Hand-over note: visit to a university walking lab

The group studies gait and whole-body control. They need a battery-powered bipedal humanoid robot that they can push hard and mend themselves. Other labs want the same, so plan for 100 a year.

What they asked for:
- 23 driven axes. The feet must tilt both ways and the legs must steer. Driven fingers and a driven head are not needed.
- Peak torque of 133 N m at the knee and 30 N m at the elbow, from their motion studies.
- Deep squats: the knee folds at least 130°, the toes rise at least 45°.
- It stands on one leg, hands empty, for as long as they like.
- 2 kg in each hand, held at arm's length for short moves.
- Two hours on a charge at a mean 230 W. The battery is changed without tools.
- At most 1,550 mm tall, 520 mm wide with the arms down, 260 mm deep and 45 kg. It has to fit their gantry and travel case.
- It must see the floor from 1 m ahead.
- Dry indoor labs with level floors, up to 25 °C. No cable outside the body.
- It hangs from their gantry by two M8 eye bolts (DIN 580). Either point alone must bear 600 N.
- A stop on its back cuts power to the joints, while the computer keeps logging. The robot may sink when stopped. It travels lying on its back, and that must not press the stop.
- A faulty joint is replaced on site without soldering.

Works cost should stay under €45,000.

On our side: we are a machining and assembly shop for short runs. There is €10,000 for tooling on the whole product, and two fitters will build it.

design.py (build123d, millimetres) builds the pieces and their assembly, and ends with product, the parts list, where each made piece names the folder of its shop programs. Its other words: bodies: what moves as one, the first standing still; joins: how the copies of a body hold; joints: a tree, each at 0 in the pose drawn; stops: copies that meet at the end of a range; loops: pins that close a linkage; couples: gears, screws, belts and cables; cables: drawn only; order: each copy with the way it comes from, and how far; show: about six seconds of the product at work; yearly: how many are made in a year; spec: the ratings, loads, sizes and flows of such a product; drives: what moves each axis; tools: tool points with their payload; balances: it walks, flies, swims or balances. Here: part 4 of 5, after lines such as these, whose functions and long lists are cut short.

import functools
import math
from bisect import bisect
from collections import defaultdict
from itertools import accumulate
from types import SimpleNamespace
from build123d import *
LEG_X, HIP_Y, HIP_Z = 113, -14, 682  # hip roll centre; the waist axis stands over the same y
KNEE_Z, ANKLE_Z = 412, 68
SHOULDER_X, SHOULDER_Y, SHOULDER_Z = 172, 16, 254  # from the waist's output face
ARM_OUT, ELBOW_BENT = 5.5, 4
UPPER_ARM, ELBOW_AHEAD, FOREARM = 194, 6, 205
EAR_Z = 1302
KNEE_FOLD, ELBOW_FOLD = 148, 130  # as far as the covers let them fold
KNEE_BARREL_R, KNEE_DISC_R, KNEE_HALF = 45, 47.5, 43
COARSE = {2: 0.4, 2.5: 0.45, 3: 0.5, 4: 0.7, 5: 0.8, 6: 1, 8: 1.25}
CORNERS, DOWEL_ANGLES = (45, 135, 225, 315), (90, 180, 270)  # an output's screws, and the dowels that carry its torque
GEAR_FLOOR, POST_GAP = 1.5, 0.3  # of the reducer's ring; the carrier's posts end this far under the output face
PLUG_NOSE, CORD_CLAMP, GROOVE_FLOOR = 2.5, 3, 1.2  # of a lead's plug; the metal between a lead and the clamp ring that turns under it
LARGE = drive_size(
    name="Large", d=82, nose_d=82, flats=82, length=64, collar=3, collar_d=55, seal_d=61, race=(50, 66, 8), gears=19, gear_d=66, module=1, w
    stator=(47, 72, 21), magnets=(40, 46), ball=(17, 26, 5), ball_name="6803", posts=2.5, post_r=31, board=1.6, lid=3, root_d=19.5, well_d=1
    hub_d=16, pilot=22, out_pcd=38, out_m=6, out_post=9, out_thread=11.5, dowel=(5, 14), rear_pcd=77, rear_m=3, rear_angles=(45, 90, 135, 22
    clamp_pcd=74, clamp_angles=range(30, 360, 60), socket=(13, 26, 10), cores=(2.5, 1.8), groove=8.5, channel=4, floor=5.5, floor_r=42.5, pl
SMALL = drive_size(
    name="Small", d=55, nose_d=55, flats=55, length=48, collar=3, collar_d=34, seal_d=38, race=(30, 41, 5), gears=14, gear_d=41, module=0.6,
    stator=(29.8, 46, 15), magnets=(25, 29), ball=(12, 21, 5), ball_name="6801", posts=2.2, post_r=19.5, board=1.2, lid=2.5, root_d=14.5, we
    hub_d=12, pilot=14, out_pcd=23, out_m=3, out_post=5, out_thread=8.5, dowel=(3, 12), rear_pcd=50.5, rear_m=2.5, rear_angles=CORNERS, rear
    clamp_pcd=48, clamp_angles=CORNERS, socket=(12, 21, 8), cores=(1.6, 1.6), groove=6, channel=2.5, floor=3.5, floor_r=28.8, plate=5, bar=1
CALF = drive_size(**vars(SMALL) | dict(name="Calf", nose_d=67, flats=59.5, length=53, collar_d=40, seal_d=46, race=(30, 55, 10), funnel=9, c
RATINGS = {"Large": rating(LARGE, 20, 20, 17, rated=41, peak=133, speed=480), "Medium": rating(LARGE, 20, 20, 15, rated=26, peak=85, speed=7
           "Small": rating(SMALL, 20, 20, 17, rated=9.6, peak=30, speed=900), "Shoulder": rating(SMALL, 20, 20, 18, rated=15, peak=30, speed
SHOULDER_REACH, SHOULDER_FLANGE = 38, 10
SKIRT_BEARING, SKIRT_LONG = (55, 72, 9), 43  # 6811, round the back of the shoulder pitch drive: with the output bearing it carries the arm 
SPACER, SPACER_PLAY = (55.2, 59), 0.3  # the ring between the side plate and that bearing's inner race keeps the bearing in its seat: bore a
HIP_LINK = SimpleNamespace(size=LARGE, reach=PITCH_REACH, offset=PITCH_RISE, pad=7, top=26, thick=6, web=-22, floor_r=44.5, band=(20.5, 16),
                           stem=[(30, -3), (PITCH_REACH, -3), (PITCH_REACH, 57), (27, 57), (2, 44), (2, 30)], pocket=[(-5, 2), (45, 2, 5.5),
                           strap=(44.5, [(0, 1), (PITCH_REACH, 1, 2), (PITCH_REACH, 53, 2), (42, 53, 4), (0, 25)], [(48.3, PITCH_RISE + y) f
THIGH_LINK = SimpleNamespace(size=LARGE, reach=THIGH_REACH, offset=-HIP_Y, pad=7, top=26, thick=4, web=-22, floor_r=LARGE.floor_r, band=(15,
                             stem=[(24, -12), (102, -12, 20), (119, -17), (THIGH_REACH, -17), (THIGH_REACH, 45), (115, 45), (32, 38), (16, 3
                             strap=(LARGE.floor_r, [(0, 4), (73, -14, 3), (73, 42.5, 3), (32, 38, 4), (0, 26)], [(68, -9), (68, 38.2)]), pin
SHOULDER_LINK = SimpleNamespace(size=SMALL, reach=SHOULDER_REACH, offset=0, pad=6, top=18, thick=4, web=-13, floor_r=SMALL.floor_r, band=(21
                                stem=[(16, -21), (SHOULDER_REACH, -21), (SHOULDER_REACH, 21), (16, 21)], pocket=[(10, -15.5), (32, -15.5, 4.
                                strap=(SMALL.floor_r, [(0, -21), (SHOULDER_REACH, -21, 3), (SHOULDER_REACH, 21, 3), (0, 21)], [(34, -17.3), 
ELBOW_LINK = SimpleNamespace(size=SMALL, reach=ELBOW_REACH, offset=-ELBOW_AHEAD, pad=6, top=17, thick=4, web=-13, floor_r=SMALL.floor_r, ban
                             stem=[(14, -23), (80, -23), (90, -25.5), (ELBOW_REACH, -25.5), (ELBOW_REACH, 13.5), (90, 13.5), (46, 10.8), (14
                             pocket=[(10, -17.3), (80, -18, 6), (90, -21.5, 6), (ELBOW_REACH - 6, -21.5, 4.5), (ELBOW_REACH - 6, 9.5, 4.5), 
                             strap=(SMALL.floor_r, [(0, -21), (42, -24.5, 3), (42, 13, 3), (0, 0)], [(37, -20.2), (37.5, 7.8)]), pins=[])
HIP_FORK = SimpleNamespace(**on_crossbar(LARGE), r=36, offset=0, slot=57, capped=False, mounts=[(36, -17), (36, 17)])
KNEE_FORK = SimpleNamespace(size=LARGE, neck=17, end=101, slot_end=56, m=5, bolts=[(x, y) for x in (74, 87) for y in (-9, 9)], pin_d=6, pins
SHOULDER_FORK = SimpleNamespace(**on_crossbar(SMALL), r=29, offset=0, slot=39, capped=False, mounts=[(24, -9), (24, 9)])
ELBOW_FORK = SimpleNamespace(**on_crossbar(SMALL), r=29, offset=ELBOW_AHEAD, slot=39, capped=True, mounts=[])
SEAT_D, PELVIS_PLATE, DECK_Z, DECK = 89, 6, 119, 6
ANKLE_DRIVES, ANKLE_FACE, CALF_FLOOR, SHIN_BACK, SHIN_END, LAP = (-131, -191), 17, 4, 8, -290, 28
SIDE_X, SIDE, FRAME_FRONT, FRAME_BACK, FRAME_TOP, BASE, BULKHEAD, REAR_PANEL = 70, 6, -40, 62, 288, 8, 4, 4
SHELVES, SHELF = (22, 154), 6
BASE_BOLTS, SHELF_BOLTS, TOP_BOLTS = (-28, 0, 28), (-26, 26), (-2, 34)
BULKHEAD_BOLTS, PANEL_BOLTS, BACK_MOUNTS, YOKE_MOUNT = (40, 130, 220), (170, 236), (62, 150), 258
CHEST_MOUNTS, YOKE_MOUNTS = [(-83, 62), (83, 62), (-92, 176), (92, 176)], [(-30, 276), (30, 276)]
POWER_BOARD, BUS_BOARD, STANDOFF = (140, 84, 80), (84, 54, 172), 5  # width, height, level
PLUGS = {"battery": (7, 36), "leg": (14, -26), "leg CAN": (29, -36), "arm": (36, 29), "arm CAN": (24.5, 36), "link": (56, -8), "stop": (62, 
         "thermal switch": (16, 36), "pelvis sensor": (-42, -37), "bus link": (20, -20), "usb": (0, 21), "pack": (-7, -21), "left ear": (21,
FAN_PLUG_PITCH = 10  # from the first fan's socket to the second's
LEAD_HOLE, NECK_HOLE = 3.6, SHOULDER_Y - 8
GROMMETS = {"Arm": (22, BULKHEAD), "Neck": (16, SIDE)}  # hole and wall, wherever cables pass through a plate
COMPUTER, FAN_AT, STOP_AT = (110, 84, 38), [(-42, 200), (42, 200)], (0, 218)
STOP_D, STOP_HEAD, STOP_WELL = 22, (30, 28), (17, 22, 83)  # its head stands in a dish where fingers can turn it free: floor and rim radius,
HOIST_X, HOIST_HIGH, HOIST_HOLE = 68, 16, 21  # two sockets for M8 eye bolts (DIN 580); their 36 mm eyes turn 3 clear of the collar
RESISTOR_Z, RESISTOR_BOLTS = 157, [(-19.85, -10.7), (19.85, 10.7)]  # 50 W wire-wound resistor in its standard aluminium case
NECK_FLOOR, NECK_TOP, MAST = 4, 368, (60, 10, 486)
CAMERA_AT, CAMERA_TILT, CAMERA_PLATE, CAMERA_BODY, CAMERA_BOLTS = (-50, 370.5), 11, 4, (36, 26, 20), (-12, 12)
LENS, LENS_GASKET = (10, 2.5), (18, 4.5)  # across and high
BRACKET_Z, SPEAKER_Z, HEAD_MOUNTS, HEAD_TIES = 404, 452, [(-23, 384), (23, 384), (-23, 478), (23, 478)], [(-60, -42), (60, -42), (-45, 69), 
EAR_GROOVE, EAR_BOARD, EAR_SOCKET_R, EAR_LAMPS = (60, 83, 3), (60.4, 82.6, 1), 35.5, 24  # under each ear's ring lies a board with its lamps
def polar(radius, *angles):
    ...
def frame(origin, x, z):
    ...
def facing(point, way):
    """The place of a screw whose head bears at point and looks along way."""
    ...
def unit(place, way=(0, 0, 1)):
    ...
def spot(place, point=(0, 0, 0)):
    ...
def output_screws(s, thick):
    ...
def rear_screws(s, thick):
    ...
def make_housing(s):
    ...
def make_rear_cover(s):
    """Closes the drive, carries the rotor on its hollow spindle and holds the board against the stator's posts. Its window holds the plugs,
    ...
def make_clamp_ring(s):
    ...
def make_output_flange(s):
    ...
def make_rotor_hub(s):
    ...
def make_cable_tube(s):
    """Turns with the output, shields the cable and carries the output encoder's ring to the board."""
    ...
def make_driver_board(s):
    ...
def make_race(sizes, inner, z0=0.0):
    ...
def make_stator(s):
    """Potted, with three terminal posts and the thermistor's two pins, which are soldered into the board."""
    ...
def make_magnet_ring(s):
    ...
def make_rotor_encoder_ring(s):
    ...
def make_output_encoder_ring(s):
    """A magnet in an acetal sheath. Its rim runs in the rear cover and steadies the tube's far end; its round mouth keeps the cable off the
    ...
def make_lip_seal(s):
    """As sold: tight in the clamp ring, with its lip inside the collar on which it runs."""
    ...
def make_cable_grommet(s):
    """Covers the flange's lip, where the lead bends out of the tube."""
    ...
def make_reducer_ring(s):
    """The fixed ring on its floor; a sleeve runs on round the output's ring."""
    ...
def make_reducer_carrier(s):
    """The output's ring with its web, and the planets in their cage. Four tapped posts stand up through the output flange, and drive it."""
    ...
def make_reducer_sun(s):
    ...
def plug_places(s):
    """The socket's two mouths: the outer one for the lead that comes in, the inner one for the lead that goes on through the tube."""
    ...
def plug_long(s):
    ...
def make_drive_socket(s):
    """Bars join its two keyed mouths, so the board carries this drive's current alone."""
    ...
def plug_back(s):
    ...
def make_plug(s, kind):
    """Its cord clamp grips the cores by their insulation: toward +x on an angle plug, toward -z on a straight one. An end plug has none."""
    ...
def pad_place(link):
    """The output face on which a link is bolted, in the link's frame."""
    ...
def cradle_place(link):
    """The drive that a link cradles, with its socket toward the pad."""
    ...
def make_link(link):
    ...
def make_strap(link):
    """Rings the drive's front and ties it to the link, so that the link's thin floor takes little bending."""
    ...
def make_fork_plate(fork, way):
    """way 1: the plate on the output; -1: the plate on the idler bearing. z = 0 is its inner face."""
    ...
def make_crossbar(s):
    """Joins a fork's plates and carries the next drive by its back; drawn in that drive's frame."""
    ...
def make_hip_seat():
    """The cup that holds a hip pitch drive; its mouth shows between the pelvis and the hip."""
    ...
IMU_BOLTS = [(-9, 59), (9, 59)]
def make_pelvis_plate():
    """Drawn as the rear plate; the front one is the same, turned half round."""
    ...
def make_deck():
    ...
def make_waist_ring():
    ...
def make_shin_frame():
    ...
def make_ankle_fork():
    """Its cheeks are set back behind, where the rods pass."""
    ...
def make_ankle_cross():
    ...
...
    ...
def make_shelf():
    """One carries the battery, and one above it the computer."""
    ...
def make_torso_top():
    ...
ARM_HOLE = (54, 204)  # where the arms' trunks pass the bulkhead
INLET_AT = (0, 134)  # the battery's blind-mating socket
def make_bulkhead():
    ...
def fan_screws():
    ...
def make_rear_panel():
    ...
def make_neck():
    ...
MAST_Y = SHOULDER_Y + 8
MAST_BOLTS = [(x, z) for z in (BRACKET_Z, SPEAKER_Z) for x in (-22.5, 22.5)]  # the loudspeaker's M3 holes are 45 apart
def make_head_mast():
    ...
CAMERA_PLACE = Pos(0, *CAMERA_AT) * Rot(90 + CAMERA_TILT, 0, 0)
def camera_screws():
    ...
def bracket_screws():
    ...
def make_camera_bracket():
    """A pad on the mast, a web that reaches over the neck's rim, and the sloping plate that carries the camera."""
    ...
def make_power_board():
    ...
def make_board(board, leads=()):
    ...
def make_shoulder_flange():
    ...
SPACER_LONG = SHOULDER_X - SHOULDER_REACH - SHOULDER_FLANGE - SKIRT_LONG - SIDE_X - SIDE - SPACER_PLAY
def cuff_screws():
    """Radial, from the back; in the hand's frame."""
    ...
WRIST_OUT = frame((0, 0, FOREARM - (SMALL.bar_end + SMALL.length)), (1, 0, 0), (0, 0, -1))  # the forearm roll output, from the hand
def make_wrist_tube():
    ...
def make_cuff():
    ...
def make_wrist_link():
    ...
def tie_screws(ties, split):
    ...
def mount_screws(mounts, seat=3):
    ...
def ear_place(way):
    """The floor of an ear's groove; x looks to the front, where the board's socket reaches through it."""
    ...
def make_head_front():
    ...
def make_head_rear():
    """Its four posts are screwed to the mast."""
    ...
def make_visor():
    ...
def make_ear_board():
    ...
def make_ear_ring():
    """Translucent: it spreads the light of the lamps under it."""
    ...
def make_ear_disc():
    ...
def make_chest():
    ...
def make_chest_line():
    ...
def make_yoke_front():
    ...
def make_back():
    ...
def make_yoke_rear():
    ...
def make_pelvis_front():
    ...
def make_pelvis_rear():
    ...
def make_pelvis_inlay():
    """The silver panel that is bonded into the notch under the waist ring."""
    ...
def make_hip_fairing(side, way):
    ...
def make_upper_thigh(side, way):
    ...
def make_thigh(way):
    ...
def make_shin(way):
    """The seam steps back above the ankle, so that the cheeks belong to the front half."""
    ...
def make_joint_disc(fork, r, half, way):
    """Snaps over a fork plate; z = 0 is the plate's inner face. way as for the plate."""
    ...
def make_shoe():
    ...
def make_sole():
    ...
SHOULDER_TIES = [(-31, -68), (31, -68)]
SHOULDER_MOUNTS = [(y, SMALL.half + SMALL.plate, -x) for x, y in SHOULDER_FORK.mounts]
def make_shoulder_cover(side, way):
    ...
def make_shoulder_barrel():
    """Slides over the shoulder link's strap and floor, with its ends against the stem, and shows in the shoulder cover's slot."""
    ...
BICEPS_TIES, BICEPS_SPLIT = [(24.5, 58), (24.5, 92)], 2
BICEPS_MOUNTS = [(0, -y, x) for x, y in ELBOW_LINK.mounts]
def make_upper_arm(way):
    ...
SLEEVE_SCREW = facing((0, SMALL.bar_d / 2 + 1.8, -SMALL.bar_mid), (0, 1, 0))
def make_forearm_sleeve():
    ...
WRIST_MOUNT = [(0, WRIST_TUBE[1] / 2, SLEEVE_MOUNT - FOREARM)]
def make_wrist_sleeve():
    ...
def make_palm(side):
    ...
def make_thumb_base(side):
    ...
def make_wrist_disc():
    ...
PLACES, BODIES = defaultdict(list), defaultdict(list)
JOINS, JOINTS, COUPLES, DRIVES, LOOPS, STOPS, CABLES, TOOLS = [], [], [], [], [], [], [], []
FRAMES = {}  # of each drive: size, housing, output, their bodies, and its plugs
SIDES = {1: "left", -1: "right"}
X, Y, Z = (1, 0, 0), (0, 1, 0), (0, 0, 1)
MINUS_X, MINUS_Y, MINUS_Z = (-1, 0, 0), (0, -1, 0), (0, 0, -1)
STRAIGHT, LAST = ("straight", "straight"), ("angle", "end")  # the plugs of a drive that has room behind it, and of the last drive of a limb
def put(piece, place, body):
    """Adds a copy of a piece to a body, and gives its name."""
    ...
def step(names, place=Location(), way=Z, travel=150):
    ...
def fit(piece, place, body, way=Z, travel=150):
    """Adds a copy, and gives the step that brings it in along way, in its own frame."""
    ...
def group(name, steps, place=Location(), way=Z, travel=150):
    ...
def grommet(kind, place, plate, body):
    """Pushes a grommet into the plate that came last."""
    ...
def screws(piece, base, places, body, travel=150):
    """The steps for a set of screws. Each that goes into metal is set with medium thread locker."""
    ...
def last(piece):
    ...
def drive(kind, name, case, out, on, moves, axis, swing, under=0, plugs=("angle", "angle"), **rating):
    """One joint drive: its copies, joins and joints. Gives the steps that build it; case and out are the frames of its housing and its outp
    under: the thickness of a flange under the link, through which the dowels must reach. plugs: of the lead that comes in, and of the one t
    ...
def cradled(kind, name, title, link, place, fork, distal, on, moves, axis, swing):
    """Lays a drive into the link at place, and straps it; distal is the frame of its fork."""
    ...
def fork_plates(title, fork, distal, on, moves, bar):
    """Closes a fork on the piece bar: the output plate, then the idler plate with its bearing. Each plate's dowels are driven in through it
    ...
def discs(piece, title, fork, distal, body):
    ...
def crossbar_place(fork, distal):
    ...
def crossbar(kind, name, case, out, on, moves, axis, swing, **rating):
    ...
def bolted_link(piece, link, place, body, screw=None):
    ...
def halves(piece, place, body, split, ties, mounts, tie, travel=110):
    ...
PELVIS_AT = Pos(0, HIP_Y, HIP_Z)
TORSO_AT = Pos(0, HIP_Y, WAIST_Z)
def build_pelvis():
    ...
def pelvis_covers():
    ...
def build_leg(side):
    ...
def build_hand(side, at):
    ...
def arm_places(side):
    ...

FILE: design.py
def build_arm(side):
    name, title, p = SIDES[side], SIDES[side].title(), arm_places(side)
    shoulder, top, upper, fore, hand = (f"{name} {body}" for body in ("shoulder", "arm top", "upper arm", "forearm", "hand"))
    wrist = p.forearm * Pos(0, 0, -FOREARM)
    pad = p.link * pad_place(SHOULDER_LINK)
    out = pad * Pos(0, 0, -SHOULDER_FLANGE)
    flange, races = put("Shoulder flange", out, shoulder), [put(f"Shoulder bearing {ring}", out * Pos(0, 0, -SKIRT_LONG), body) for ring, body in (("outer", shoulder), ("inner", "torso"))]
    JOINS.append([races[0], flange, "press"])
    first = [fit("Shoulder spacer", out * Pos(0, 0, -SKIRT_LONG - SPACER_PLAY - SPACER_LONG), "torso", Z, 70),
             *group(f"{name} shoulder flange", [step(flange, out), step(races, out, MINUS_Z, 30)], out), *bolted_link("Shoulder link", SHOULDER_LINK, p.link, shoulder, "Cap M3x22"),
             *cradled("Shoulder", f"{name} shoulder roll", "Shoulder", SHOULDER_LINK, p.link, SHOULDER_FORK, p.fork, shoulder, top, (0, -side, 0), (-10 - ARM_OUT, 130 - ARM_OUT)), fit("Shoulder barrel", p.link, shoulder, Z, 70)]
    arm = [*crossbar("Small", f"{name} arm yaw", crossbar_place(SHOULDER_FORK, p.fork), p.elbow_link * pad_place(ELBOW_LINK), top, upper, [side * v for v in unit(p.arm)], (-150, 150)),
           *bolted_link("Elbow link", ELBOW_LINK, p.elbow_link, upper), *cradled("Small", f"{name} elbow", "Elbow", ELBOW_LINK, p.elbow_link, ELBOW_FORK, p.elbow_fork, upper, fore, unit(p.elbow, MINUS_X), (-ELBOW_BENT, ELBOW_FOLD - ELBOW_BENT)),
           *halves("Upper arm", p.elbow, upper, BICEPS_SPLIT, BICEPS_TIES, BICEPS_MOUNTS, 2.2)]
    shoulder_bar = last("Small crossbar")
    forearm = [*crossbar("Small", f"{name} forearm roll", crossbar_place(ELBOW_FORK, p.elbow_fork), wrist * WRIST_OUT, fore, hand, [side * v for v in unit(wrist)], (-150, 150), plugs=LAST),
               fit("Wrist tube", wrist * WRIST_OUT, hand), *screws("Cap M3x12", wrist * WRIST_OUT, output_screws(SMALL, 6), hand)]
    plate, closing = fork_plates("Elbow", ELBOW_FORK, p.elbow_fork, upper, fore, last("Small crossbar"))
    arm += [*plate, *group(fore, forearm, p.forearm, MINUS_Z, 60), *closing, *discs("Elbow disc", "Elbow", ELBOW_FORK, p.elbow_fork, fore),
            fit("Forearm sleeve", p.forearm, fore, MINUS_Z, 200), *screws("Button M3x6", p.forearm, [SLEEVE_SCREW], fore, 20),
            fit("Wrist sleeve", p.forearm, hand, MINUS_Z, 120), *screws("Cap M3x6", p.forearm, mount_screws(WRIST_MOUNT), hand, 30),
            *group(hand, build_hand(side, wrist), wrist, MINUS_Z, 40), *screws("Button M3x6", wrist, cuff_screws(), hand, 20)]
    plate, closing = fork_plates("Shoulder", SHOULDER_FORK, p.fork, shoulder, top, shoulder_bar)
    return [*first, *plate, *group(f"{name} arm", arm, p.fork, (0, 0, -1), 300), *closing, *halves(f"{title} shoulder cover", p.arm, top, 0, SHOULDER_TIES, SHOULDER_MOUNTS, 2.2)]


def build_torso():
    at, body = TORSO_AT, "torso"
    base = [fit("Torso base", at, body), fit("Waist skirt", at, body, MINUS_Z), *screws("Sunk M3x12", at, skirt_screws(), body, 30)]
    steps = [*group("torso base", base), *screws("Sunk M6x16", at * Rot(0, 0, -90), output_screws(LARGE, BASE), body, 40)]
    shelves = [[fit("Shelf", at * Pos(0, 0, SHELVES[0]), body, Y)],
               group("computer", [fit("Shelf", at * Pos(0, 0, SHELVES[1]), body), fit("Computer", at * Pos(0, 10, SHELVES[1] + SHELF), body), *screws("Sunk M3x12", at, computer_screws(), body, 30)], at, Y)]
    for side, name in SIDES.items():
        case = at * shoulder_case(side)
        out = arm_places(side).link * pad_place(SHOULDER_LINK) * Pos(0, 0, -SHOULDER_FLANGE)
        plate = [fit(f"{name.title()} side plate", at, body), *group(f"{name} shoulder pitch drive", drive("Shoulder", f"{name} shoulder pitch", case, out, body, f"{name} shoulder", MINUS_X, (-160, 160), SHOULDER_FLANGE, STRAIGHT), case),
                 *screws("Sunk M2.5x14", case, rear_screws(SMALL, SIDE), body, 30)]
        steps += [*group(f"{name} side", plate, case), *screws("Sunk M4x14", at, side_screws(side, BASE_BOLTS, BASE / 2), body, 40)]
    for z, shelf in zip(SHELVES, shelves):
        steps += [*shelf, *screws("Sunk M3x12", at, [p for side in SIDES for p in side_screws(side, SHELF_BOLTS, z + SHELF / 2)], body, 40)]
    steps += [fit("Bulkhead", at, body, MINUS_Y), *screws("Sunk M3x10", at, edge_screws(FRAME_FRONT - BULKHEAD, -1, BULKHEAD_BOLTS), body, 30)]
    steps += [grommet("Arm", at * facing((side * ARM_HOLE[0], FRAME_FRONT - BULKHEAD, ARM_HOLE[1]), MINUS_Y), "Bulkhead", body) for side in SIDES]
    steps += [fit("Brake resistor", at * RESISTOR_PLACE, body, Z, 40), *screws("Cap M3x8", at * RESISTOR_PLACE, [Pos(*p, 2) for p in RESISTOR_BOLTS], body, 30)]
    inlet = at * frame((0, FRAME_FRONT - BULKHEAD, INLET_AT[1]), X, MINUS_Y)
    steps += [fit("Battery socket", inlet, body, Z, 40), *screws("Cap M3x6", inlet, [Pos(x, 0, 3) for x in (-20, 20)], body, 30)]
    for piece, board in (("Power board", POWER_BOARD), ("Bus board", BUS_BOARD)):
        place = at * board_place(board)
        steps += [step([put("Board spacer", place * Pos(*p, -STANDOFF), body) for p in board_holes(board)], place, Z, 30), fit(piece, place, body, Z, 30), *screws("Cap M3x10", place, [Pos(*p, 1.6) for p in board_holes(board)], body, 30)]
    camera = [fit("Camera bracket", at, body), fit("Depth camera", at * CAMERA_PLACE, body), *screws("Cap M3x10", at, camera_screws(), body, 30),
              fit("Lens gasket", at * CAMERA_PLACE * Pos(0, 0, CAMERA_BODY[2]), body, Z, 20)]
    JOINS.append([last("Lens gasket"), last("Depth camera"), "glue"])
    hoists = [s for place in HOIST_PLACES for s in (fit("Hoist socket", at * place, body, Z, 30), fit("Nut M8", at * place * facing((0, 0, -SIDE), MINUS_Z), body, Z, 30))]
    mast = [fit("Torso top", at, body), grommet("Neck", at * facing((0, NECK_HOLE, FRAME_TOP), MINUS_Z), "Torso top", body), *hoists,
            fit("Neck", at * Pos(0, SHOULDER_Y, 0), body), fit("Head mast", at, body), *screws("Cap M5x20", at, mast_screws(), body, 40),
            *group("camera", camera, at, MINUS_Y), *screws("Tapping 2.9x19", at, bracket_screws(), body, 30),
            fit("Loudspeaker", at * frame((0, MAST_Y - MAST[1] / 2, SPEAKER_Z), X, MINUS_Y), body), *screws("Cap M3x16", at, [facing((x, MAST_Y + MAST[1] / 2, z), Y) for x, z in MAST_BOLTS[2:]], body, 30)]
    return steps + [*group("neck", mast), *screws("Sunk M3x12", at, top_screws(), body, 30)]


def torso_covers():
    at, body = TORSO_AT, "torso"
    chest = [fit("Chest", at, body), fit("Chest line", at, body, Z, 30)]
    JOINS.append([last("Chest line"), last("Chest"), "glue"])
    posts = lambda spots: screws("Tapping 2.2x9.5", at, [facing((x, FRAME_FRONT, z), Y) for x, z in spots], body)
    mounts = lambda zs: screws("Cap M3x8", at, edge_screws(FRAME_BACK + 3, 1, zs), body, 60)
    stop = at * facing((STOP_AT[0], FRAME_BACK + REAR_PANEL, STOP_AT[1]), Y)
    panel = [fit("Rear panel", at, body), *[fit("Fan", at * frame((x, FRAME_BACK + REAR_PANEL, z), X, Y), body) for x, z in FAN_AT], *screws("Cap M3x14", at, fan_screws(), body, 30),
             fit("Stop button", stop, body), fit("Stop button nut", stop * Pos(0, 0, -REAR_PANEL - 4), body, MINUS_Z, 40)]
    return [*group("chest", chest, at, MINUS_Y), *posts(CHEST_MOUNTS), fit("Yoke front", at, body, MINUS_Y), *posts(YOKE_MOUNTS),
            *group("rear panel", panel, at, Y), *screws("Cap M3x8", at, edge_screws(FRAME_BACK + REAR_PANEL, 1, PANEL_BOLTS), body, 40),
            fit("Back", at, body, Y), *mounts(BACK_MOUNTS), fit("Yoke rear", at, body, Y), *mounts([YOKE_MOUNT])]


def build_head():
    at, body = Pos(0, HIP_Y + SHOULDER_Y, EAR_Z), "torso"
    steps = [fit("Head rear", at, body, Y), *screws("Tapping 2.9x19", TORSO_AT, [facing((x, MAST_Y - MAST[1] / 2, z), MINUS_Y) for x, z in HEAD_MOUNTS], body),
             *group("face", [fit("Head front", at, body), fit("Visor", at, body, MINUS_Y)], at, MINUS_Y), *screws("Tapping 2.9x13", at, tie_screws(HEAD_TIES, 0), body)]
    JOINS.append([last("Visor"), last("Head front"), "glue"])
    for way in (1, -1):
        for piece, lift in (("Ear light board", 0), ("Ear ring", EAR_GROOVE[2]), ("Ear disc", EAR_GROOVE[2])):
            steps.append(fit(piece, at * ear_place(way) * Pos(0, 0, lift), body, Z, 20))
            JOINS.append([last(piece), last("Head front"), "glue"])
    return steps


ORDER = build_pelvis()
LEGS = [build_leg(side) for side in SIDES]
ORDER += [*LEGS[0][0], *LEGS[1][0], *pelvis_covers(), *LEGS[0][1], *LEGS[1][1], *build_torso(), *torso_covers(), *build_head(), *build_arm(1), *build_arm(-1), fit("Battery", TORSO_AT, "torso", Y)]
JOINS.extend([last("Battery"), last(f"{name.title()} side plate"), "snap"] for name in SIDES.values())

# ---------------------------------------------------------------- cables
# From each drive a lead of its own runs to the next, with a plug at each end. It is crimped and tested beforehand; on the bench its contacts go through the tube one by one, and snap into the plug's shell.
# So a drive, a forearm or a shin comes off by its plugs. A lead's cores are fine-stranded and lie loose, with no sheath; only the plugs' cord clamps hold them, and the whole length between these takes the twist.
# They are laid untwisted at the middle of the joint's range, with a loop where that range is wide. At its ends no core's skin shears more than 1.8%, as a sheathed robot cable's of this size does at its rated 360 degrees a metre.
LOOP = 30  # how far a loop reaches before it turns back


def via(body, place, point, way):
    return [body, spot(place, point), unit(place, way)]


def cable(d, *points, finish="black rubber"):
    CABLES.append({"d": d, "finish": finish, "through": list(points)})


def lay(body, place, point, way, row=Y):
    """A point of a lead, whose cores lie side by side along row."""
    way, row = Vector(unit(place, way)).normalized(), Vector(unit(place, row))
    return SimpleNamespace(body=body, at=Vector(spot(place, point)), way=way, row=(row - way * row.dot(way)).normalized())


def lead(s, *points, starts=((), (), ())):
    """Plus, the CAN pair and minus; starts: their own first points, where they come from different plugs."""
    power, pair = s.cores
    for a, b in zip(points, points[1:]):  # the row turns over nowhere
        b.row *= math.copysign(1, b.row.dot(a.row - (a.way + b.way) * (a.row.dot(b.way) / (1 + a.way.dot(b.way)))))
    for k, d, colour, start in zip((1, 0, -1), (power, pair, power), ("red", "yellow", "black"), starts):
        cable(d, *start, *[via(p.body, Location(), p.at + p.row * (k * (power + pair) / 2), p.way) for p in points], finish=colour + " rubber")


def level(s):
    """The height of a lead where it lies behind a drive."""
    return -s.length - s.channel / 2


def bend(s):
    return 3.25 * s.cores[0]


def in_groove(s):
    return (GROOVE_FLOOR + s.plate) / 2 + 0.15


def mouth(name, leaving):
    """Where a lead comes into a drive's outer plug, or leaves its inner one."""
    s, case, _, on, _, plugs = FRAMES[name]
    place, way = case * plug_places(s)[leaving], 1 if leaving else -1
    if plugs[leaving] == "straight":
        return lay(on, place, (0, 0, plug_back(s) - CORD_CLAMP), (0, 0, -way))
    return lay(on, place, (plug_long(s) / 2 + CORD_CLAMP, 0, level(s) - s.z_lid), (way, 0, 0))


def through_drive(name, exit_z):
    """From a drive's inner plug, through its tube, to exit_z from its output face. Behind a straight plug the lead first makes a loop to the rear."""
    s, case, out, on, moves, plugs = FRAMES[name]
    near, fixed, turned_row = plug_places(s)[1].position.X, Vector(unit(case, Y)), Vector(unit(out, Y))
    if plugs[1] == "straight":
        z, r, rear = s.z_lid + plug_back(s) - CORD_CLAMP, 1.25 * bend(s), math.copysign(1, fixed.Y)
        loop = [(near, r, 0, 1), (near, LOOP, 0, 1), (near / 2, LOOP + near / 2, -1, 0), (0, LOOP, 0, -1), (0, r, 0, -1)]
        behind = [lay(on, case, (x, rear * y, z - r), (u, rear * v, 0), Z) for x, y, u, v in loop]
    else:
        z, behind = level(s) + near - plug_long(s) / 2 - CORD_CLAMP, []
    halfway = lay(on, Location(), spot(case, (0, 0, (z + exit_z) / 2)), unit(case), fixed + turned_row * math.copysign(1, fixed.dot(turned_row)))
    return [mouth(name, True), *behind, lay(on, case, (0, 0, z), Z), halfway, lay(moves, out, (0, 0, exit_z), Z)]


def down_fork(name, leave):
    """Out of a forked drive and along its output plate's groove, as far as leave."""
    s, _, out, _, moves, _ = FRAMES[name]
    r, middle = 1.15 * bend(s), in_groove(s)
    return [*through_drive(name, middle - r), lay(moves, out, (r, 0, middle), X), lay(moves, out, (leave, 0, middle), X)]


def fork_lead(name, following):
    s = FRAMES[name][0]
    drop = s.half + in_groove(s) - s.socket[1] - CORD_CLAMP
    lead(s, *down_fork(name, s.bar_end - s.channel / 2 - drop), mouth(following, False))


def link_lead(name, following, link):
    s, _, out, _, moves, _ = FRAMES[name]
    case, r = FRAMES[following][1], bend(s)
    in_link = lambda x, z, way: lay(moves, case * cradle_place(link).inverse(), (x, link.offset, z), way)
    if link.short:  # it turns aside inside the pad
        turn = 3.6 if s is LARGE else SHOULDER_FLANGE + 2
        way = [*through_drive(name, turn - r), lay(moves, out, (r, 0, turn), X), lay(moves, out, (-s.half - level(s) - 1.3 * r, 0, turn), X)]
        way += [lay(moves, case, (math.hypot(*link.slot) - 4, -1, level(s)), (-1, 0.2, 0))] * (s is LARGE)
    else:  # it lies to and fro in the link's pocket
        near, far, low = link.slot[0], link.reach - link.pad - 3.4 * r, link.web + 2 * s.cores[0]
        way = [*through_drive(name, link.pad), in_link(far, low + 4 * r, MINUS_X), in_link(near, low + 4 * r, MINUS_X), in_link(near - r, low + 3 * r, MINUS_Z), in_link(near, low + 2 * r, X),
               in_link(far, low + 2 * r, X), in_link(far + r, low + r, MINUS_Z), in_link(far, low, MINUS_X), in_link(near + r, low, MINUS_X), lay(moves, case, (s.d / 2 + 3, 0, level(s)), MINUS_X)]
    lead(s, *way, mouth(following, False))


def plug(board, name, off, way, side=1, beyond=0, across=0):
    """Where a cable leaves one of a board's plugs, off from the board's face."""
    x, y = PLUGS[name]
    return via("torso", TORSO_AT * board_place(board), (side * (x + across), y + beyond, 1.6 + off), way)


def down_waist(y):
    """Under the bulkhead and down the waist's tube, at y from its axis."""
    return [lay("torso", TORSO_AT, (0, -14, 15 + y), Y, X), lay("torso", TORSO_AT, (0, y, 1), MINUS_Z, X), lay("pelvis", PELVIS_AT, (0, y, DECK_Z + 2), MINUS_Z, X)]


def lay_limbs(side):
    name, s = SIDES[side], LARGE
    board = FRAME_FRONT - BULKHEAD - STANDOFF - 5
    torso, pelvis = lambda point, way, row=X: lay("torso", TORSO_AT, point, way, row), lambda point, way, row=X: lay("pelvis", PELVIS_AT, point, way, row)
    # Both legs' leads and the pelvis sensor's fill two fifths of the waist's tube. The left one feeds the waist drive on its way.
    y, outer = -side * (s.cores[0] + 0.1) / 2, plug_places(s)[0].position.X
    starts = [plug(POWER_BOARD, "leg", 4, MINUS_Y, side, -16, 3.6 * side)], [plug(POWER_BOARD, "leg CAN", 5, (0, -0.5, 0.87), side)], [plug(POWER_BOARD, "leg", 4, MINUS_Y, side, -16, -3.6 * side)]
    trunk = [torso((side * 10, -42, 15 + y), (-side * 0.3, 0.95, 0)), *down_waist(y)]
    if side > 0:
        lead(s, *trunk, pelvis((0, y, 110), MINUS_Z), pelvis((0, (y - outer) / 2, 110 - (y + outer) / 2), MINUS_Y), pelvis((0, -outer, 110), Z), mouth("waist", False), starts=starts)
        lead(s, mouth("waist", True), pelvis((12, -13, 106.5), (0.85, 0.5, 0), Z), mouth("left hip pitch", False))
    else:
        lead(s, *trunk, pelvis((-12, y, 110), (-1, 0, -0.15), Z), mouth("right hip pitch", False), starts=starts)
    link_lead(f"{name} hip pitch", f"{name} hip roll", HIP_LINK)
    fork_lead(f"{name} hip roll", f"{name} hip yaw")
    link_lead(f"{name} hip yaw", f"{name} knee", THIGH_LINK)
    shin, front = lambda point, way, row=X: lay(f"{name} shin", Pos(side * LEG_X, 0, KNEE_Z), point, way, row), ANKLE_FACE + level(CALF)
    lead(s, *down_fork(f"{name} knee", 47), shin((29, -9, -55), MINUS_X, Y), shin((11, -9, -55), MINUS_X, Y), shin((0, -20, -55), MINUS_Y), shin((0, front, -72), MINUS_Z), mouth(f"{name} upper crank", False))
    lead(s, mouth(f"{name} upper crank", True), shin((0, front - 3, sum(ANKLE_DRIVES) / 2 + 16), MINUS_Z), mouth(f"{name} lower crank", False))
    starts = [plug(POWER_BOARD, "arm", 2.6, Y, side, 12, 2.5 * side)], [plug(POWER_BOARD, "arm CAN", 5, (0, 0.5, 0.87), side)], [plug(POWER_BOARD, "arm", 2.6, Y, side, 12, -2.5 * side)]
    x, z = side * (ARM_HOLE[0] + 4.5), ARM_HOLE[1] + 1
    lead(SMALL, torso((x, board - 1, 165), Z), torso((x, board - 1, z - 12), Z), torso((x, -41, z), Y), torso((side * 52, -4, 230), (0, 1, 0.4)), mouth(f"{name} shoulder pitch", False), starts=starts)
    link_lead(f"{name} shoulder pitch", f"{name} shoulder roll", SHOULDER_LINK)
    fork_lead(f"{name} shoulder roll", f"{name} arm yaw")
    link_lead(f"{name} arm yaw", f"{name} elbow", ELBOW_LINK)
    fork_lead(f"{name} elbow", f"{name} forearm roll")


def lay_torso():
    torso = lambda point, way: via("torso", TORSO_AT, point, way)
    face = FRAME_FRONT - BULKHEAD - STANDOFF - 1.6
    top, rising = SHELVES[1] + SHELF + COMPUTER[2], (0, 0.8, 0.6)
    for side, colour in ((-1, "red"), (1, "black")):  # battery leads
        cable(4.5, torso((side * PLUGS["battery"][0], face - 0.4, INLET_AT[1] - 3), (0, -0.2, -0.98)), plug(POWER_BOARD, "battery", 2.5, MINUS_Y, side), finish=colour + " rubber")
    cable(2.5, torso((0, face - 1.4, INLET_AT[1] + 2), (-0.1, -0.8, 0.6)), plug(BUS_BOARD, "pack", 2.5, (-0.3, 0.6, -0.75)))  # the pack's data pair, thermistor and alarm
    cable(3, plug(POWER_BOARD, "link", 2.5, rising), torso((46, face - 12.5, 98), (-0.5, 0, 0.87)), torso((26, face - 11, 128), (-0.3, 0, 0.95)), plug(BUS_BOARD, "bus link", 2.5, (0, 0.9, -0.44)))  # CAN pairs, 5 V and the stop signal
    cable(3, plug(BUS_BOARD, "usb", 2, Y), torso((0, -40, 214), Y), torso((0, -24, top), MINUS_Z))  # bus board to computer
    beside = lambda x, off=4: [torso((x, face - off - 2, 120), Z), torso((x, face - off, ARM_HOLE[1] - 18), Z), torso((x, -36, ARM_HOLE[1] + off - 3), Y)]
    cable(3, plug(POWER_BOARD, "computer", 4, Y, 1, 12), *beside(-47)[1:], torso((-45, -16, top), (0, 0.7, -0.7)))  # 12 V for the computer
    for k, (x, z) in enumerate(FAN_AT):
        for apart, colour in ((0, "red"), (1.4, "black")):
            cable(1.2, plug(POWER_BOARD, "fan", 2, rising, 1, FAN_PLUG_PITCH * k + apart - 0.7), *beside(-50 - apart, 3 + 2 * k), torso((1.2 * x - apart, 26, z + 12), Y), torso((1.2 * x - apart, FRAME_BACK + REAR_PANEL, z + 14), Y), finish=colour + " rubber")
    cable(3, plug(POWER_BOARD, "stop", 2, rising), torso((62, face - 9, 120), Z), *beside(50, 9)[1:], torso((STOP_AT[0], FRAME_BACK + REAR_PANEL - 30, STOP_AT[1]), Y), finish="red rubber")
    resistor = lambda point: via("torso", TORSO_AT * RESISTOR_PLACE, point, MINUS_Y)
    for way in (-1, 1):  # to the brake resistor and its thermal switch, through the left arm's grommet and the side plate's window
        x = ARM_HOLE[0] + 1.1 * way
        cable(1.8, plug(POWER_BOARD, "brake", 2.6, Y, 1, 12, 2.5 * way), torso((x, face - 7, 150), Z), torso((x, face - 7, ARM_HOLE[1] - 16), Z), torso((x, -42, ARM_HOLE[1] - 5), Y),
              torso((SIDE_X + SIDE / 2, 3 * way - 11, 192), (0.9, 0.2, -0.4)), resistor((way * 33, 1.25, 7.5)))
        x = ARM_HOLE[0] + 0.6 * way
        cable(1.2, plug(POWER_BOARD, "thermal switch", 2, rising, across=1.25 * way), torso((x - 28, face - 15, 138), (0.6, 0, 0.8)), torso((x - 1, face - 12, ARM_HOLE[1] - 8), Z), torso((x - 1, -42, ARM_HOLE[1] + 6.5), Y),
              torso((SIDE_X + SIDE / 2, way - 9, 200), (0.9, 0.2, -0.4)), resistor((2 * way - 7, 11.5, 7)))
    neck = lambda x: [torso((x, NECK_HOLE, top - 14 * (x > 0)), Z), torso((x, NECK_HOLE, 300), Z)]
    cable(3.5, *neck(-3), torso((-9, 2, 362), (-0.1, -0.3, 0.95)), torso((-10, -40, 402), MINUS_Y), via("torso", TORSO_AT * CAMERA_PLACE, (-8, CAMERA_BODY[1] / 2, 8), MINUS_Y))
    for x in (2, 3.5):
        cable(1.2, *neck(x), torso((x, MAST_Y, 380), Z), torso((x, MAST_Y, BRACKET_Z + 10), Z), torso((x, 12, SPEAKER_Z - 13), Z))
    for side, name in SIDES.items():
        ear = Pos(0, HIP_Y + SHOULDER_Y, EAR_Z) * ear_place(side)
        for apart, colour in ((-0.65, "red"), (0.65, "black")):
            x, y = 1 + apart, NECK_HOLE + 3.5 * side
            cable(1.2, plug(BUS_BOARD, f"{name} ear", 2, rising, across=apart), torso((PLUGS[f"{name} ear"][0] + apart, -42, 214), (0, 0.7, 0.7)), torso((x, y, 276), Z), torso((x, y, 300), Z), torso((side * 14 + apart, -2, NECK_TOP), (side * 0.3, -0.2, 0.9)),
                  via("torso", ear, (EAR_SOCKET_R, apart, -4), Z), finish=colour + " rubber")
    y, plate = LARGE.cores[0] + 1.1, SEAT_D / 2 + PELVIS_PLATE
    cable(2, plug(POWER_BOARD, "pelvis sensor", 5, (0, -0.5, 0.87)), torso((-18, -42, 15 + y), (0.6, 0.8, 0)), *[via(p.body, Location(), p.at, p.way) for p in down_waist(y)],
          via("pelvis", PELVIS_AT, (0, plate - 10, 88), (0, 0.9, -0.44)), via("pelvis", PELVIS_AT, (0, plate + 4, IMU_BOLTS[0][1] + 9), MINUS_Z))


lay_limbs(1)
lay_limbs(-1)
lay_torso()

# ---------------------------------------------------------------- the pieces' materials and names
ALLOY, PLAIN, NYLON = "aluminium 7075-T6", "aluminium 6061-T6", "PA12"
GREY, SILVER, BLACK = "#8c9096 anodised aluminium", "#b9bbc0 anodised aluminium", "#141416 anodised aluminium"
WHITE, METALLIC, DARK = "#e9e9ec paint", "#a4a6ab paint", "black paint"
STANDARD = {"Cap": "ISO4762", "Button": "ISO7380", "Sunk": "ISO10642", "Tapping": "TAPPING", "Dowel": "ISO2338"}


def made(name, material, finish, **more):
    return {name: {"folder": name.lower().replace(" ", "_"), "material": material, "finish": finish, **more}}


def bought(name, what, grams, material="steel", finish=None, **more):
    return {name: {"bought": what, "material": material, "finish": finish or material, "grams": grams, **more}}


def thread(d, start, end, male=False, pitch=None):
    return {"male": male, "d": d, "pitch": pitch or COARSE[d], "from": list(start), "to": list(end)}


def output_parts(s, grams):
    race = "crossed-roller bearing {} x {} x {}, sealed".format(*s.race)
    return (bought(f"{s.name} output bearing inner", race, grams[0]) | bought(f"{s.name} output bearing outer", race, grams[1])
            | bought(f"{s.name} lip seal", f"rotary lip seal {s.collar_d} x {s.seal_d} x 2, NBR", 1, "rubber NBR", "black rubber"))

def motor_parts(s, motor, grams, amps, plugs):
    n, poles = s.name, f"2 power poles of {amps} A ({amps * 3 // 2} for seconds) and a CAN pair"
    what = {kind: f"latching {kind} plug with snap-in crimp contacts and a cord clamp, {poles}" for kind in ("angle", "straight")} | {"end": "latching end plug, 120 ohm across the CAN pair"}
    return (bought(f"{n} stator", motor, grams[0], "copper") | bought(f"{n} magnet ring", motor, grams[1], finish="nickel")
            | {f"{n} rotor bearing {ring}": {"bought": "BEARING " + s.ball_name} for ring in ("inner", "outer")}
            | bought(f"{n} cable grommet", f"plain grommet {s.tube[0]} x {s.pilot - 3} x 1.5, NBR", 0.3, "rubber NBR", "black rubber")
            | bought(f"{n} rotor encoder ring", f"magnet ring of 7 pole pairs, axially magnetised, for the {n.lower()} rotor encoder", 1, finish="black plastic")
            | bought(f"{n} output encoder ring", f"two-pole magnet ring in an acetal sheath, for the {n.lower()} output encoder", 2, finish="black plastic")
            | bought(f"{n} drive socket", f"keyed twin socket, in and out, {poles}", 1.5, "PA6", "black plastic")
            | {name: piece for kind in plugs for name, piece in bought(f"{n} {kind} plug", what[kind], 0.8, "PA6", "black plastic").items()})


def reducer_parts(kind, grams):
    s, what = RATINGS[kind]["size"], f"hollow compound planetary (Wolfrom) reducer {RATINGS[kind]['ratio']}:1, five planets, {RATINGS[kind]['peak']} N m peak, greased, with a key in its sun shank"
    holes = [thread(s.out_m, (*p, -POST_GAP), (*p, -s.out_thread)) for p in polar(s.out_pcd / 2, *CORNERS)]
    return bought(f"{kind} reducer ring", what, grams[0]) | bought(f"{kind} reducer carrier", what, grams[1], threads=holes) | bought(f"{kind} reducer sun", what, grams[2])


PIECES = (
    made("Large housing", ALLOY, GREY)
    | made("Large rear cover", ALLOY, GREY)
    | made("Large clamp ring", ALLOY, GREY)
    | made("Large output flange", ALLOY, GREY)
    | made("Large rotor hub", "steel C45", "blackened steel")
    | made("Large cable tube", "stainless steel 304", "stainless steel")
    | made("Large driver board", "FR4", "green plastic")
    | made("Large crossbar", ALLOY, GREY)
    | made("Small housing", ALLOY, GREY)
    | made("Small rear cover", ALLOY, GREY)
    | made("Small clamp ring", ALLOY, GREY)
    | made("Small output flange", ALLOY, GREY)
    | made("Small rotor hub", "steel C45", "blackened steel")
    | made("Small cable tube", "stainless steel 304", "stainless steel")
    | made("Small driver board", "FR4", "green plastic")
    | made("Small crossbar", ALLOY, GREY)
    | made("Calf housing", ALLOY, GREY)
    | made("Calf clamp ring", ALLOY, GREY)
    | made("Calf output flange", ALLOY, GREY)
    | made("Hip link", ALLOY, SILVER)
    | made("Thigh link", ALLOY, GREY)
    | made("Shoulder link", ALLOY, SILVER)
    | made("Elbow link", ALLOY, BLACK)
    | made("Hip strap", ALLOY, SILVER)
    | made("Thigh strap", ALLOY, GREY)
    | made("Shoulder strap", ALLOY, SILVER)
    | made("Elbow strap", ALLOY, BLACK)
    | made("Hip output plate", ALLOY, SILVER)
    | made("Hip idler plate", ALLOY, SILVER)
    | made("Knee output plate", ALLOY, SILVER)
    | made("Knee idler plate", ALLOY, SILVER)
    | made("Shoulder output plate", ALLOY, SILVER)
    | made("Shoulder idler plate", ALLOY, SILVER)
    | made("Elbow output plate", ALLOY, SILVER)
    | made("Elbow idler plate", ALLOY, SILVER)
    | made("Hip seat", ALLOY, SILVER)
    | made("Pelvis plate", ALLOY, GREY)
    | made("Deck", ALLOY, GREY)
    | made("Shin frame", ALLOY, GREY)
    | made("Foot plate", ALLOY, GREY)
    | made("Torso base", ALLOY, GREY)
    | made("Ankle fork", ALLOY, BLACK)
    | made("Foot yoke", ALLOY, BLACK)
    | made("Waist ring", PLAIN, SILVER)
    | made("Neck", PLAIN, SILVER)
    | made("Shoulder flange", PLAIN, WHITE)
    | made("Cuff", PLAIN, SILVER)
    | made("Waist skirt", PLAIN, "#4a4c50 anodised aluminium")
    | made("Wrist link", PLAIN, BLACK)
    | made("Shelf", PLAIN, GREY)
    | made("Torso top", PLAIN, GREY)
    | made("Bulkhead", PLAIN, GREY)
    | made("Rear panel", PLAIN, GREY)
    | made("Head mast", PLAIN, GREY)
    | made("Wrist tube", PLAIN, GREY)
    | made("Ankle cross", "alloy steel 42CrMo4", "blackened steel")
    | made("Crank", "alloy steel 42CrMo4", "blackened steel")
    | made("Ball stud", "alloy steel 42CrMo4", "blackened steel")
    | made("Ball cap", "alloy steel 42CrMo4", "blackened steel")
    | made("Rod end", "alloy steel 42CrMo4", "blackened steel")
    | made("Ankle rod upper", "alloy steel 42CrMo4", "blackened steel")
    | made("Ankle rod lower", "alloy steel 42CrMo4", "blackened steel")
    | made("Power board", "FR4", "green plastic")
    | made("Bus board", "FR4", "green plastic")
    | made("Ear light board", "FR4", "green plastic")
    | made("Head front", NYLON, WHITE)
    | made("Head rear", NYLON, WHITE)
    | made("Chest", NYLON, WHITE)
    | made("Back", NYLON, WHITE)
    | made("Shoe", NYLON, WHITE)
    | made("Forearm sleeve", NYLON, WHITE)
    | made("Wrist sleeve", NYLON, WHITE)
    | made("Wrist disc", NYLON, WHITE)
    | made("Shoulder barrel", NYLON, WHITE)
    | made("Yoke front", NYLON, METALLIC)
    | made("Yoke rear", NYLON, METALLIC)
    | made("Pelvis inlay", NYLON, METALLIC)
    | made("Pelvis cover front", NYLON, WHITE)
    | made("Pelvis cover rear", NYLON, WHITE)
    | made("Camera bracket", NYLON, DARK)
    | made("Visor", "PC", "#08090b plastic")
    | made("Chest line", NYLON, "#1444e0 paint")
    | made("Ear ring", "resin", "#58a8f5 plastic")
    | made("Ear disc", "resin", "#283486 plastic")
    | made("Sole", "rubber", "black rubber")
    | made("Thigh cover front", NYLON, WHITE)
    | made("Shin cover front", NYLON, WHITE, inside=DARK)
    | made("Upper arm front", NYLON, WHITE)
    | made("Thigh cover rear", NYLON, WHITE)
    | made("Shin cover rear", NYLON, WHITE, inside=DARK)
    | made("Upper arm rear", NYLON, WHITE)
    | made("Left side plate", PLAIN, GREY)
    | made("Left palm", NYLON, WHITE)
    | made("Left thumb base", NYLON, WHITE)
    | made("Left hip fairing front", NYLON, METALLIC)
    | made("Left upper thigh front", NYLON, WHITE)
    | made("Left shoulder cover front", NYLON, WHITE)
    | made("Left hip fairing rear", NYLON, METALLIC)
    | made("Left upper thigh rear", NYLON, WHITE)
    | made("Left shoulder cover rear", NYLON, WHITE)
    | made("Right side plate", PLAIN, GREY)
    | made("Right palm", NYLON, WHITE)
    | made("Right thumb base", NYLON, WHITE)
    | made("Right hip fairing front", NYLON, METALLIC)
    | made("Right upper thigh front", NYLON, WHITE)
    | made("Right shoulder cover front", NYLON, WHITE)
    | made("Right hip fairing rear", NYLON, METALLIC)
    | made("Right upper thigh rear", NYLON, WHITE)
    | made("Right shoulder cover rear", NYLON, WHITE)
    | made("Knee disc output", NYLON, WHITE)
    | made("Elbow disc output", NYLON, WHITE)
    | made("Knee disc idler", NYLON, WHITE)
    | made("Elbow disc idler", NYLON, WHITE)
    | made("Finger segment", NYLON, WHITE)
    | made("Finger tip", NYLON, WHITE)
    | made("Thumb segment", NYLON, WHITE)
    | made("Thumb tip", NYLON, WHITE)
    | made("Shoulder spacer", PLAIN, GREY)
    | motor_parts(LARGE, "frameless servo motor 72 x 21, 48 V, 4.2 N m at 30 A, with a thermistor in its winding", (290, 55), 40, ("angle", "straight"))
    | motor_parts(SMALL, "frameless servo motor 46 x 15, 48 V, 0.95 N m at 13 A, with a thermistor in its winding", (88, 16), 20, ("angle", "straight", "end"))
    | output_parts(LARGE, (36, 44)) | output_parts(SMALL, (9, 12)) | output_parts(CALF, (45, 75))
    | reducer_parts("Large", (120, 250, 22)) | reducer_parts("Hip", (120, 250, 22)) | reducer_parts("Medium", (120, 240, 22))
    | reducer_parts("Small", (32, 72, 6)) | reducer_parts("Shoulder", (32, 74, 6)) | reducer_parts("Calf", (32, 75, 6))
    | bought("Large idler bearing inner", "crossed-roller bearing 30 x 41 x 5, sealed", 9) | bought("Large idler bearing outer", "crossed-roller bearing 30 x 41 x 5, sealed", 12)
    | bought("Small idler bearing inner", "thin-section ball bearing 6705, 25 x 32 x 4", 3) | bought("Small idler bearing outer", "thin-section ball bearing 6705, 25 x 32 x 4", 4)
    | {name: piece for kind, (hole, wall) in GROMMETS.items() for name, piece in bought(kind + " grommet", f"push-in grommet for a {hole} hole in a {wall} wall, NBR", 1, "rubber NBR", "black rubber").items()}
    | bought("Ankle bush", "flanged wrapped plain bush 8 x 10 x 7.5, flange 15 x 1, PTFE on bronze", 2, "bronze")
    | bought("Rod end race", "spherical plain bearing GE8C, 8 x 16 x 8, steel on PTFE", 4) | bought("Rod end ball", "spherical plain bearing GE8C, 8 x 16 x 8, steel on PTFE", 4)
    | {"Thin nut M5": {"bought": "ISO4035 M5"}, "Nut M8": {"bought": "ISO4032 M8"}}
    | bought("Finger pin", "hinge pin 3 x 15, knurled at one end", 0.8, "stainless steel") | bought("Knuckle pin", "hinge pin 3 x 66, knurled at one end", 3.7, "stainless steel")
    | bought("Pelvis inertial sensor", "six-axis inertial sensor module, CAN, 9 to 60 V, 0.3 W", 12, "aluminium", "black plastic")
    | bought("Computer", "eight-core computer module with heat sink, Wi-Fi 6 and Bluetooth, 12 V 35 W", 620, "aluminium", "black paint", threads=[thread(3, (x * 45, y * 32, 0), (x * 45, y * 32, 7)) for x in (-1, 1) for y in (-1, 1)])
    | bought("Battery", "lithium battery pack 13S2P 46.8 V 10 Ah 468 Wh, 90 A peak, with protection board, thermistor, data pins, on-off switch and two thumb latches", 2900, "PC-ABS V0", "#d9d9dc plastic")
    | bought("Battery socket", "floating blind-mating battery socket, 2 poles of 90 A and 4 signal pins", 14, "PA6", "black plastic")
    | bought("Board spacer", "spacer sleeve 3.2 x 6 x 5", 0.3, "aluminium")
    | bought("Depth camera", "time-of-flight depth and image camera with one lens and microphones, USB 5 V 3 W", 40, "aluminium", "black paint", threads=[thread(3, (x, 0, 0), (x, 0, 6.5)) for x in CAMERA_BOLTS])
    | bought("Lens gasket", f"self-adhesive foam ring {LENS[0]} x {LENS_GASKET[0]} x {LENS_GASKET[1]}", 0.1, "foam", "black rubber")
    | bought("Loudspeaker", "boxed loudspeaker 4 ohm 3 W", 22, "ABS", "black plastic", threads=[thread(3, (x, 0, 0), (x, 0, 6.5)) for x, _ in MAST_BOLTS[:2]])
    | bought("Fan", "fan 40 x 40 x 10, 12 V 1.2 W", 16, "PBT-GF30", "black plastic")
    | bought("Stop button", "latching stop switch, turn to release, 22 mm panel mount, two positive-opening break contacts", 40, "PA6", "red plastic", threads=[thread(STOP_D, (0, 0, 0), (0, 0, -12), True, 1)])
    | bought("Stop button nut", "panel nut M22 x 1", 8, "brass", threads=[thread(STOP_D, (0, 0, 0), (0, 0, 4), False, 1)])
    | bought("Hoist socket", "hexagon stand-off M8 x 16, male and female", 18, finish="blackened steel", threads=[thread(8, (0, 0, 0), (0, 0, -14), True), thread(8, (0, 0, HOIST_HIGH), (0, 0, HOIST_HIGH - 13))])
    | bought("Brake resistor", "wire-wound resistor in an aluminium case, 3.3 ohm 50 W, 400 J in a pulse, with a thermal switch that opens at 130 C", 33, "aluminium")
    | bought("Shoulder bearing inner", "thin-section ball bearing 6811, 55 x 72 x 9, sealed", 36) | bought("Shoulder bearing outer", "thin-section ball bearing 6811, 55 x 72 x 9, sealed", 47)
    | {name: {"bought": STANDARD[name.split()[0]] + " " + name.split()[1]} for name in PLACES if name.split()[0] in STANDARD})


def copies(name, shape):
    return [place * shape for place in PLACES[name]]


if __name__ == "__main__":
    assembly = Compound(children=[
        *copies("Large housing", make_housing(LARGE)),  # Large housing
        *copies("Large rear cover", make_rear_cover(LARGE)),  # Large rear cover
        *copies("Large clamp ring", make_clamp_ring(LARGE)),  # Large clamp ring
        *copies("Large output flange", make_output_flange(LARGE)),  # Large output flange
        *copies("Large rotor hub", make_rotor_hub(LARGE)),  # Large rotor hub
        *copies("Large cable tube", make_cable_tube(LARGE)),  # Large cable tube
        *copies("Large driver board", make_driver_board(LARGE)),  # Large driver board
        *copies("Large crossbar", make_crossbar(LARGE)),  # Large crossbar
        *copies("Large stator", make_stator(LARGE)),  # Large stator
        *copies("Large magnet ring", make_magnet_ring(LARGE)),  # Large magnet ring
        *copies("Large rotor bearing inner", make_race(LARGE.ball, True)),  # Large rotor bearing inner
        *copies("Large rotor bearing outer", make_race(LARGE.ball, False)),  # Large rotor bearing outer
        *copies("Large output bearing inner", make_race(LARGE.race, True, LARGE.z_race)),  # Large output bearing inner
        *copies("Large output bearing outer", make_race(LARGE.race, False, LARGE.z_race)),  # Large output bearing outer
        *copies("Large lip seal", make_lip_seal(LARGE)),  # Large lip seal
        *copies("Large cable grommet", make_cable_grommet(LARGE)),  # Large cable grommet
        *copies("Large rotor encoder ring", make_rotor_encoder_ring(LARGE)),  # Large rotor encoder ring
        *copies("Large output encoder ring", make_output_encoder_ring(LARGE)),  # Large output encoder ring
        *copies("Large drive socket", make_drive_socket(LARGE)),  # Large drive socket
        *copies("Large angle plug", make_plug(LARGE, "angle")),  # Large angle plug
        *copies("Large straight plug", make_plug(LARGE, "straight")),  # Large straight plug
        *copies("Small housing", make_housing(SMALL)),  # Small housing
        *copies("Small rear cover", make_rear_cover(SMALL)),  # Small rear cover
        *copies("Small clamp ring", make_clamp_ring(SMALL)),  # Small clamp ring
        *copies("Small output flange", make_output_flange(SMALL)),  # Small output flange
        *copies("Small rotor hub", make_rotor_hub(SMALL)),  # Small rotor hub
        *copies("Small cable tube", make_cable_tube(SMALL)),  # Small cable tube
        *copies("Small driver board", make_driver_board(SMALL)),  # Small driver board
        *copies("Small crossbar", make_crossbar(SMALL)),  # Small crossbar
        *copies("Small stator", make_stator(SMALL)),  # Small stator
        *copies("Small magnet ring", make_magnet_ring(SMALL)),  # Small magnet ring
        *copies("Small rotor bearing inner", make_race(SMALL.ball, True)),  # Small rotor bearing inner
        *copies("Small rotor bearing outer", make_race(SMALL.ball, False)),  # Small rotor bearing outer
        *copies("Small output bearing inner", make_race(SMALL.race, True, SMALL.z_race)),  # Small output bearing inner
        *copies("Small output bearing outer", make_race(SMALL.race, False, SMALL.z_race)),  # Small output bearing outer
        *copies("Small lip seal", make_lip_seal(SMALL)),  # Small lip seal
        *copies("Small cable grommet", make_cable_grommet(SMALL)),  # Small cable grommet
        *copies("Small rotor encoder ring", make_rotor_encoder_ring(SMALL)),  # Small rotor encoder ring
        *copies("Small output encoder ring", make_output_encoder_ring(SMALL)),  # Small output encoder ring
        *copies("Small drive socket", make_drive_socket(SMALL)),  # Small drive socket
        *copies("Small angle plug", make_plug(SMALL, "angle")),  # Small angle plug
        *copies("Small straight plug", make_plug(SMALL, "straight")),  # Small straight plug
        *copies("Small end plug", make_plug(SMALL, "end")),  # Small end plug
        *copies("Calf housing", make_housing(CALF)),  # Calf housing
        *copies("Calf clamp ring", make_clamp_ring(CALF)),  # Calf clamp ring
        *copies("Calf output flange", make_output_flange(CALF)),  # Calf output flange
        *copies("Calf output bearing inner", make_race(CALF.race, True, CALF.z_race)),  # Calf output bearing inner
        *copies("Calf output bearing outer", make_race(CALF.race, False, CALF.z_race)),  # Calf output bearing outer
        *copies("Calf lip seal", make_lip_seal(CALF)),  # Calf lip seal
        *copies("Large reducer ring", make_reducer_ring(LARGE)),  # Large reducer ring
        *copies("Large reducer carrier", make_reducer_carrier(LARGE)),  # Large reducer carrier
        *copies("Large reducer sun", make_reducer_sun(LARGE)),  # Large reducer sun
        *copies("Hip reducer ring", make_reducer_ring(LARGE)),  # Hip reducer ring
        *copies("Hip reducer carrier", make_reducer_carrier(LARGE)),  # Hip reducer carrier
        *copies("Hip reducer sun", make_reducer_sun(LARGE)),  # Hip reducer sun
        *copies("Medium reducer ring", make_reducer_ring(LARGE)),  # Medium reducer ring
        *copies("Medium reducer carrier", make_reducer_carrier(LARGE)),  # Medium reducer carrier
        *copies("Medium reducer sun", make_reducer_sun(LARGE)),  # Medium reducer sun
        *copies("Small reducer ring", make_reducer_ring(SMALL)),  # Small reducer ring
        *copies("Small reducer carrier", make_reducer_carrier(SMALL)),  # Small reducer carrier
        *copies("Small reducer sun", make_reducer_sun(SMALL)),  # Small reducer sun
        *copies("Shoulder reducer ring", make_reducer_ring(SMALL)),  # Shoulder reducer ring
        *copies("Shoulder reducer carrier", make_reducer_carrier(SMALL)),  # Shoulder reducer carrier
        *copies("Shoulder reducer sun", make_reducer_sun(SMALL)),  # Shoulder reducer sun
        *copies("Calf reducer ring", make_reducer_ring(CALF)),  # Calf reducer ring
        *copies("Calf reducer carrier", make_reducer_carrier(CALF)),  # Calf reducer carrier
        *copies("Calf reducer sun", make_reducer_sun(CALF)),  # Calf reducer sun
        *copies("Hip link", make_link(HIP_LINK)),  # Hip link
        *copies("Thigh link", make_link(THIGH_LINK)),  # Thigh link
        *copies("Shoulder link", make_link(SHOULDER_LINK)),  # Shoulder link
        *copies("Elbow link", make_link(ELBOW_LINK)),  # Elbow link
        *copies("Hip strap", make_strap(HIP_LINK)),  # Hip strap
        *copies("Thigh strap", make_strap(THIGH_LINK)),  # Thigh strap
        *copies("Shoulder strap", make_strap(SHOULDER_LINK)),  # Shoulder strap
        *copies("Elbow strap", make_strap(ELBOW_LINK)),  # Elbow strap
        *copies("Hip output plate", make_fork_plate(HIP_FORK, 1)),  # Hip output plate
        *copies("Hip idler plate", make_fork_plate(HIP_FORK, -1)),  # Hip idler plate
        *copies("Knee output plate", make_fork_plate(KNEE_FORK, 1)),  # Knee output plate
        *copies("Knee idler plate", make_fork_plate(KNEE_FORK, -1)),  # Knee idler plate
        *copies("Shoulder output plate", make_fork_plate(SHOULDER_FORK, 1)),  # Shoulder output plate
        *copies("Shoulder idler plate", make_fork_plate(SHOULDER_FORK, -1)),  # Shoulder idler plate
        *copies("Elbow output plate", make_fork_plate(ELBOW_FORK, 1)),  # Elbow output plate
        *copies("Elbow idler plate", make_fork_plate(ELBOW_FORK, -1)),  # Elbow idler plate
        *copies("Hip seat", make_hip_seat()),  # Hip seat
        *copies("Pelvis plate", make_pelvis_plate()),  # Pelvis plate
        *copies("Deck", make_deck()),  # Deck
        *copies("Shin frame", make_shin_frame()),  # Shin frame
        *copies("Foot plate", make_foot_plate()),  # Foot plate
        *copies("Torso base", make_torso_base()),  # Torso base
        *copies("Ankle fork", make_ankle_fork()),  # Ankle fork
        *copies("Foot yoke", make_foot_yoke()),  # Foot yoke
        *copies("Waist ring", make_waist_ring()),  # Waist ring
        *copies("Neck", make_neck()),  # Neck
        *copies("Shoulder flange", make_shoulder_flange()),  # Shoulder flange
        *copies("Cuff", make_cuff()),  # Cuff
        *copies("Waist skirt", make_waist_skirt()),  # Waist skirt
        *copies("Wrist link", make_wrist_link()),  # Wrist link
        *copies("Shelf", make_shelf()),  # Shelf
        *copies("Torso top", make_torso_top()),  # Torso top
        *copies("Bulkhead", make_bulkhead()),  # Bulkhead
        *copies("Rear panel", make_rear_panel()),  # Rear panel
        *copies("Head mast", make_head_mast()),  # Head mast
        *copies("Wrist tube", make_wrist_tube()),  # Wrist tube
        *copies("Ankle cross", make_ankle_cross()),  # Ankle cross
        *copies("Crank", make_crank()),  # Crank
        *copies("Ball stud", make_ball_stud()),  # Ball stud
        *copies("Ball cap", make_ball_cap()),  # Ball cap
        *copies("Ankle rod upper", make_ankle_rod(0)),  # Ankle rod upper
        *copies("Ankle rod lower", make_ankle_rod(1)),  # Ankle rod lower
        *copies("Power board", make_power_board()),  # Power board
        *copies("Bus board", make_board(BUS_BOARD)),  # Bus board
        *copies("Ear light board", make_ear_board()),  # Ear light board
        *copies("Head front", make_head_front()),  # Head front
        *copies("Head rear", make_head_rear()),  # Head rear
        *copies("Chest", make_chest()),  # Chest
        *copies("Back", make_back()),  # Back
        *copies("Shoe", make_shoe()),  # Shoe
        *copies("Forearm sleeve", make_forearm_sleeve()),  # Forearm sleeve
        *copies("Wrist sleeve", make_wrist_sleeve()),  # Wrist sleeve
        *copies("Wrist disc", make_wrist_disc()),  # Wrist disc
        *copies("Shoulder barrel", make_shoulder_barrel()),  # Shoulder barrel
        *copies("Yoke front", make_yoke_front()),  # Yoke front
        *copies("Yoke rear", make_yoke_rear()),  # Yoke rear
        *copies("Pelvis inlay", make_pelvis_inlay()),  # Pelvis inlay
        *copies("Pelvis cover front", make_pelvis_front()),  # Pelvis cover front
        *copies("Pelvis cover rear", make_pelvis_rear()),  # Pelvis cover rear
        *copies("Camera bracket", make_camera_bracket()),  # Camera bracket
        *copies("Visor", make_visor()),  # Visor
        *copies("Chest line", make_chest_line()),  # Chest line
        *copies("Ear ring", make_ear_ring()),  # Ear ring
        *copies("Ear disc", make_ear_disc()),  # Ear disc
        *copies("Sole", make_sole()),  # Sole
        *copies("Thigh cover front", make_thigh(-1)),  # Thigh cover front
        *copies("Shin cover front", make_shin(-1)),  # Shin cover front
        *copies("Upper arm front", make_upper_arm(-1)),  # Upper arm front
        *copies("Thigh cover rear", make_thigh(1)),  # Thigh cover rear
        *copies("Shin cover rear", make_shin(1)),  # Shin cover rear
        *copies("Upper arm rear", make_upper_arm(1)),  # Upper arm rear
        *copies("Left side plate", make_side_plate(1)),  # Left side plate
        *copies("Left palm", make_palm(1)),  # Left palm
        *copies("Left thumb base", make_thumb_base(1)),  # Left thumb base
        *copies("Left hip fairing front", make_hip_fairing(1, -1)),  # Left hip fairing front
        *copies("Left upper thigh front", make_upper_thigh(1, -1)),  # Left upper thigh front
        *copies("Left shoulder cover front", make_shoulder_cover(1, -1)),  # Left shoulder cover front
        *copies("Left hip fairing rear", make_hip_fairing(1, 1)),  # Left hip fairing rear
        *copies("Left upper thigh rear", make_upper_thigh(1, 1)),  # Left upper thigh rear
        *copies("Left shoulder cover rear", make_shoulder_cover(1, 1)),  # Left shoulder cover rear
        *copies("Right side plate", make_side_plate(-1)),  # Right side plate
        *copies("Right palm", make_palm(-1)),  # Right palm
        *copies("Right thumb base", make_thumb_base(-1)),  # Right thumb base
        *copies("Right hip fairing front", make_hip_fairing(-1, -1)),  # Right hip fairing front
        *copies("Right upper thigh front", make_upper_thigh(-1, -1)),  # Right upper thigh front
        *copies("Right shoulder cover front", make_shoulder_cover(-1, -1)),  # Right shoulder cover front
        *copies("Right hip fairing rear", make_hip_fairing(-1, 1)),  # Right hip fairing rear
        *copies("Right upper thigh rear", make_upper_thigh(-1, 1)),  # Right upper thigh rear
        *copies("Right shoulder cover rear", make_shoulder_cover(-1, 1)),  # Right shoulder cover rear
        *copies("Knee disc output", make_joint_disc(KNEE_FORK, KNEE_DISC_R, KNEE_HALF, 1)),  # Knee disc output
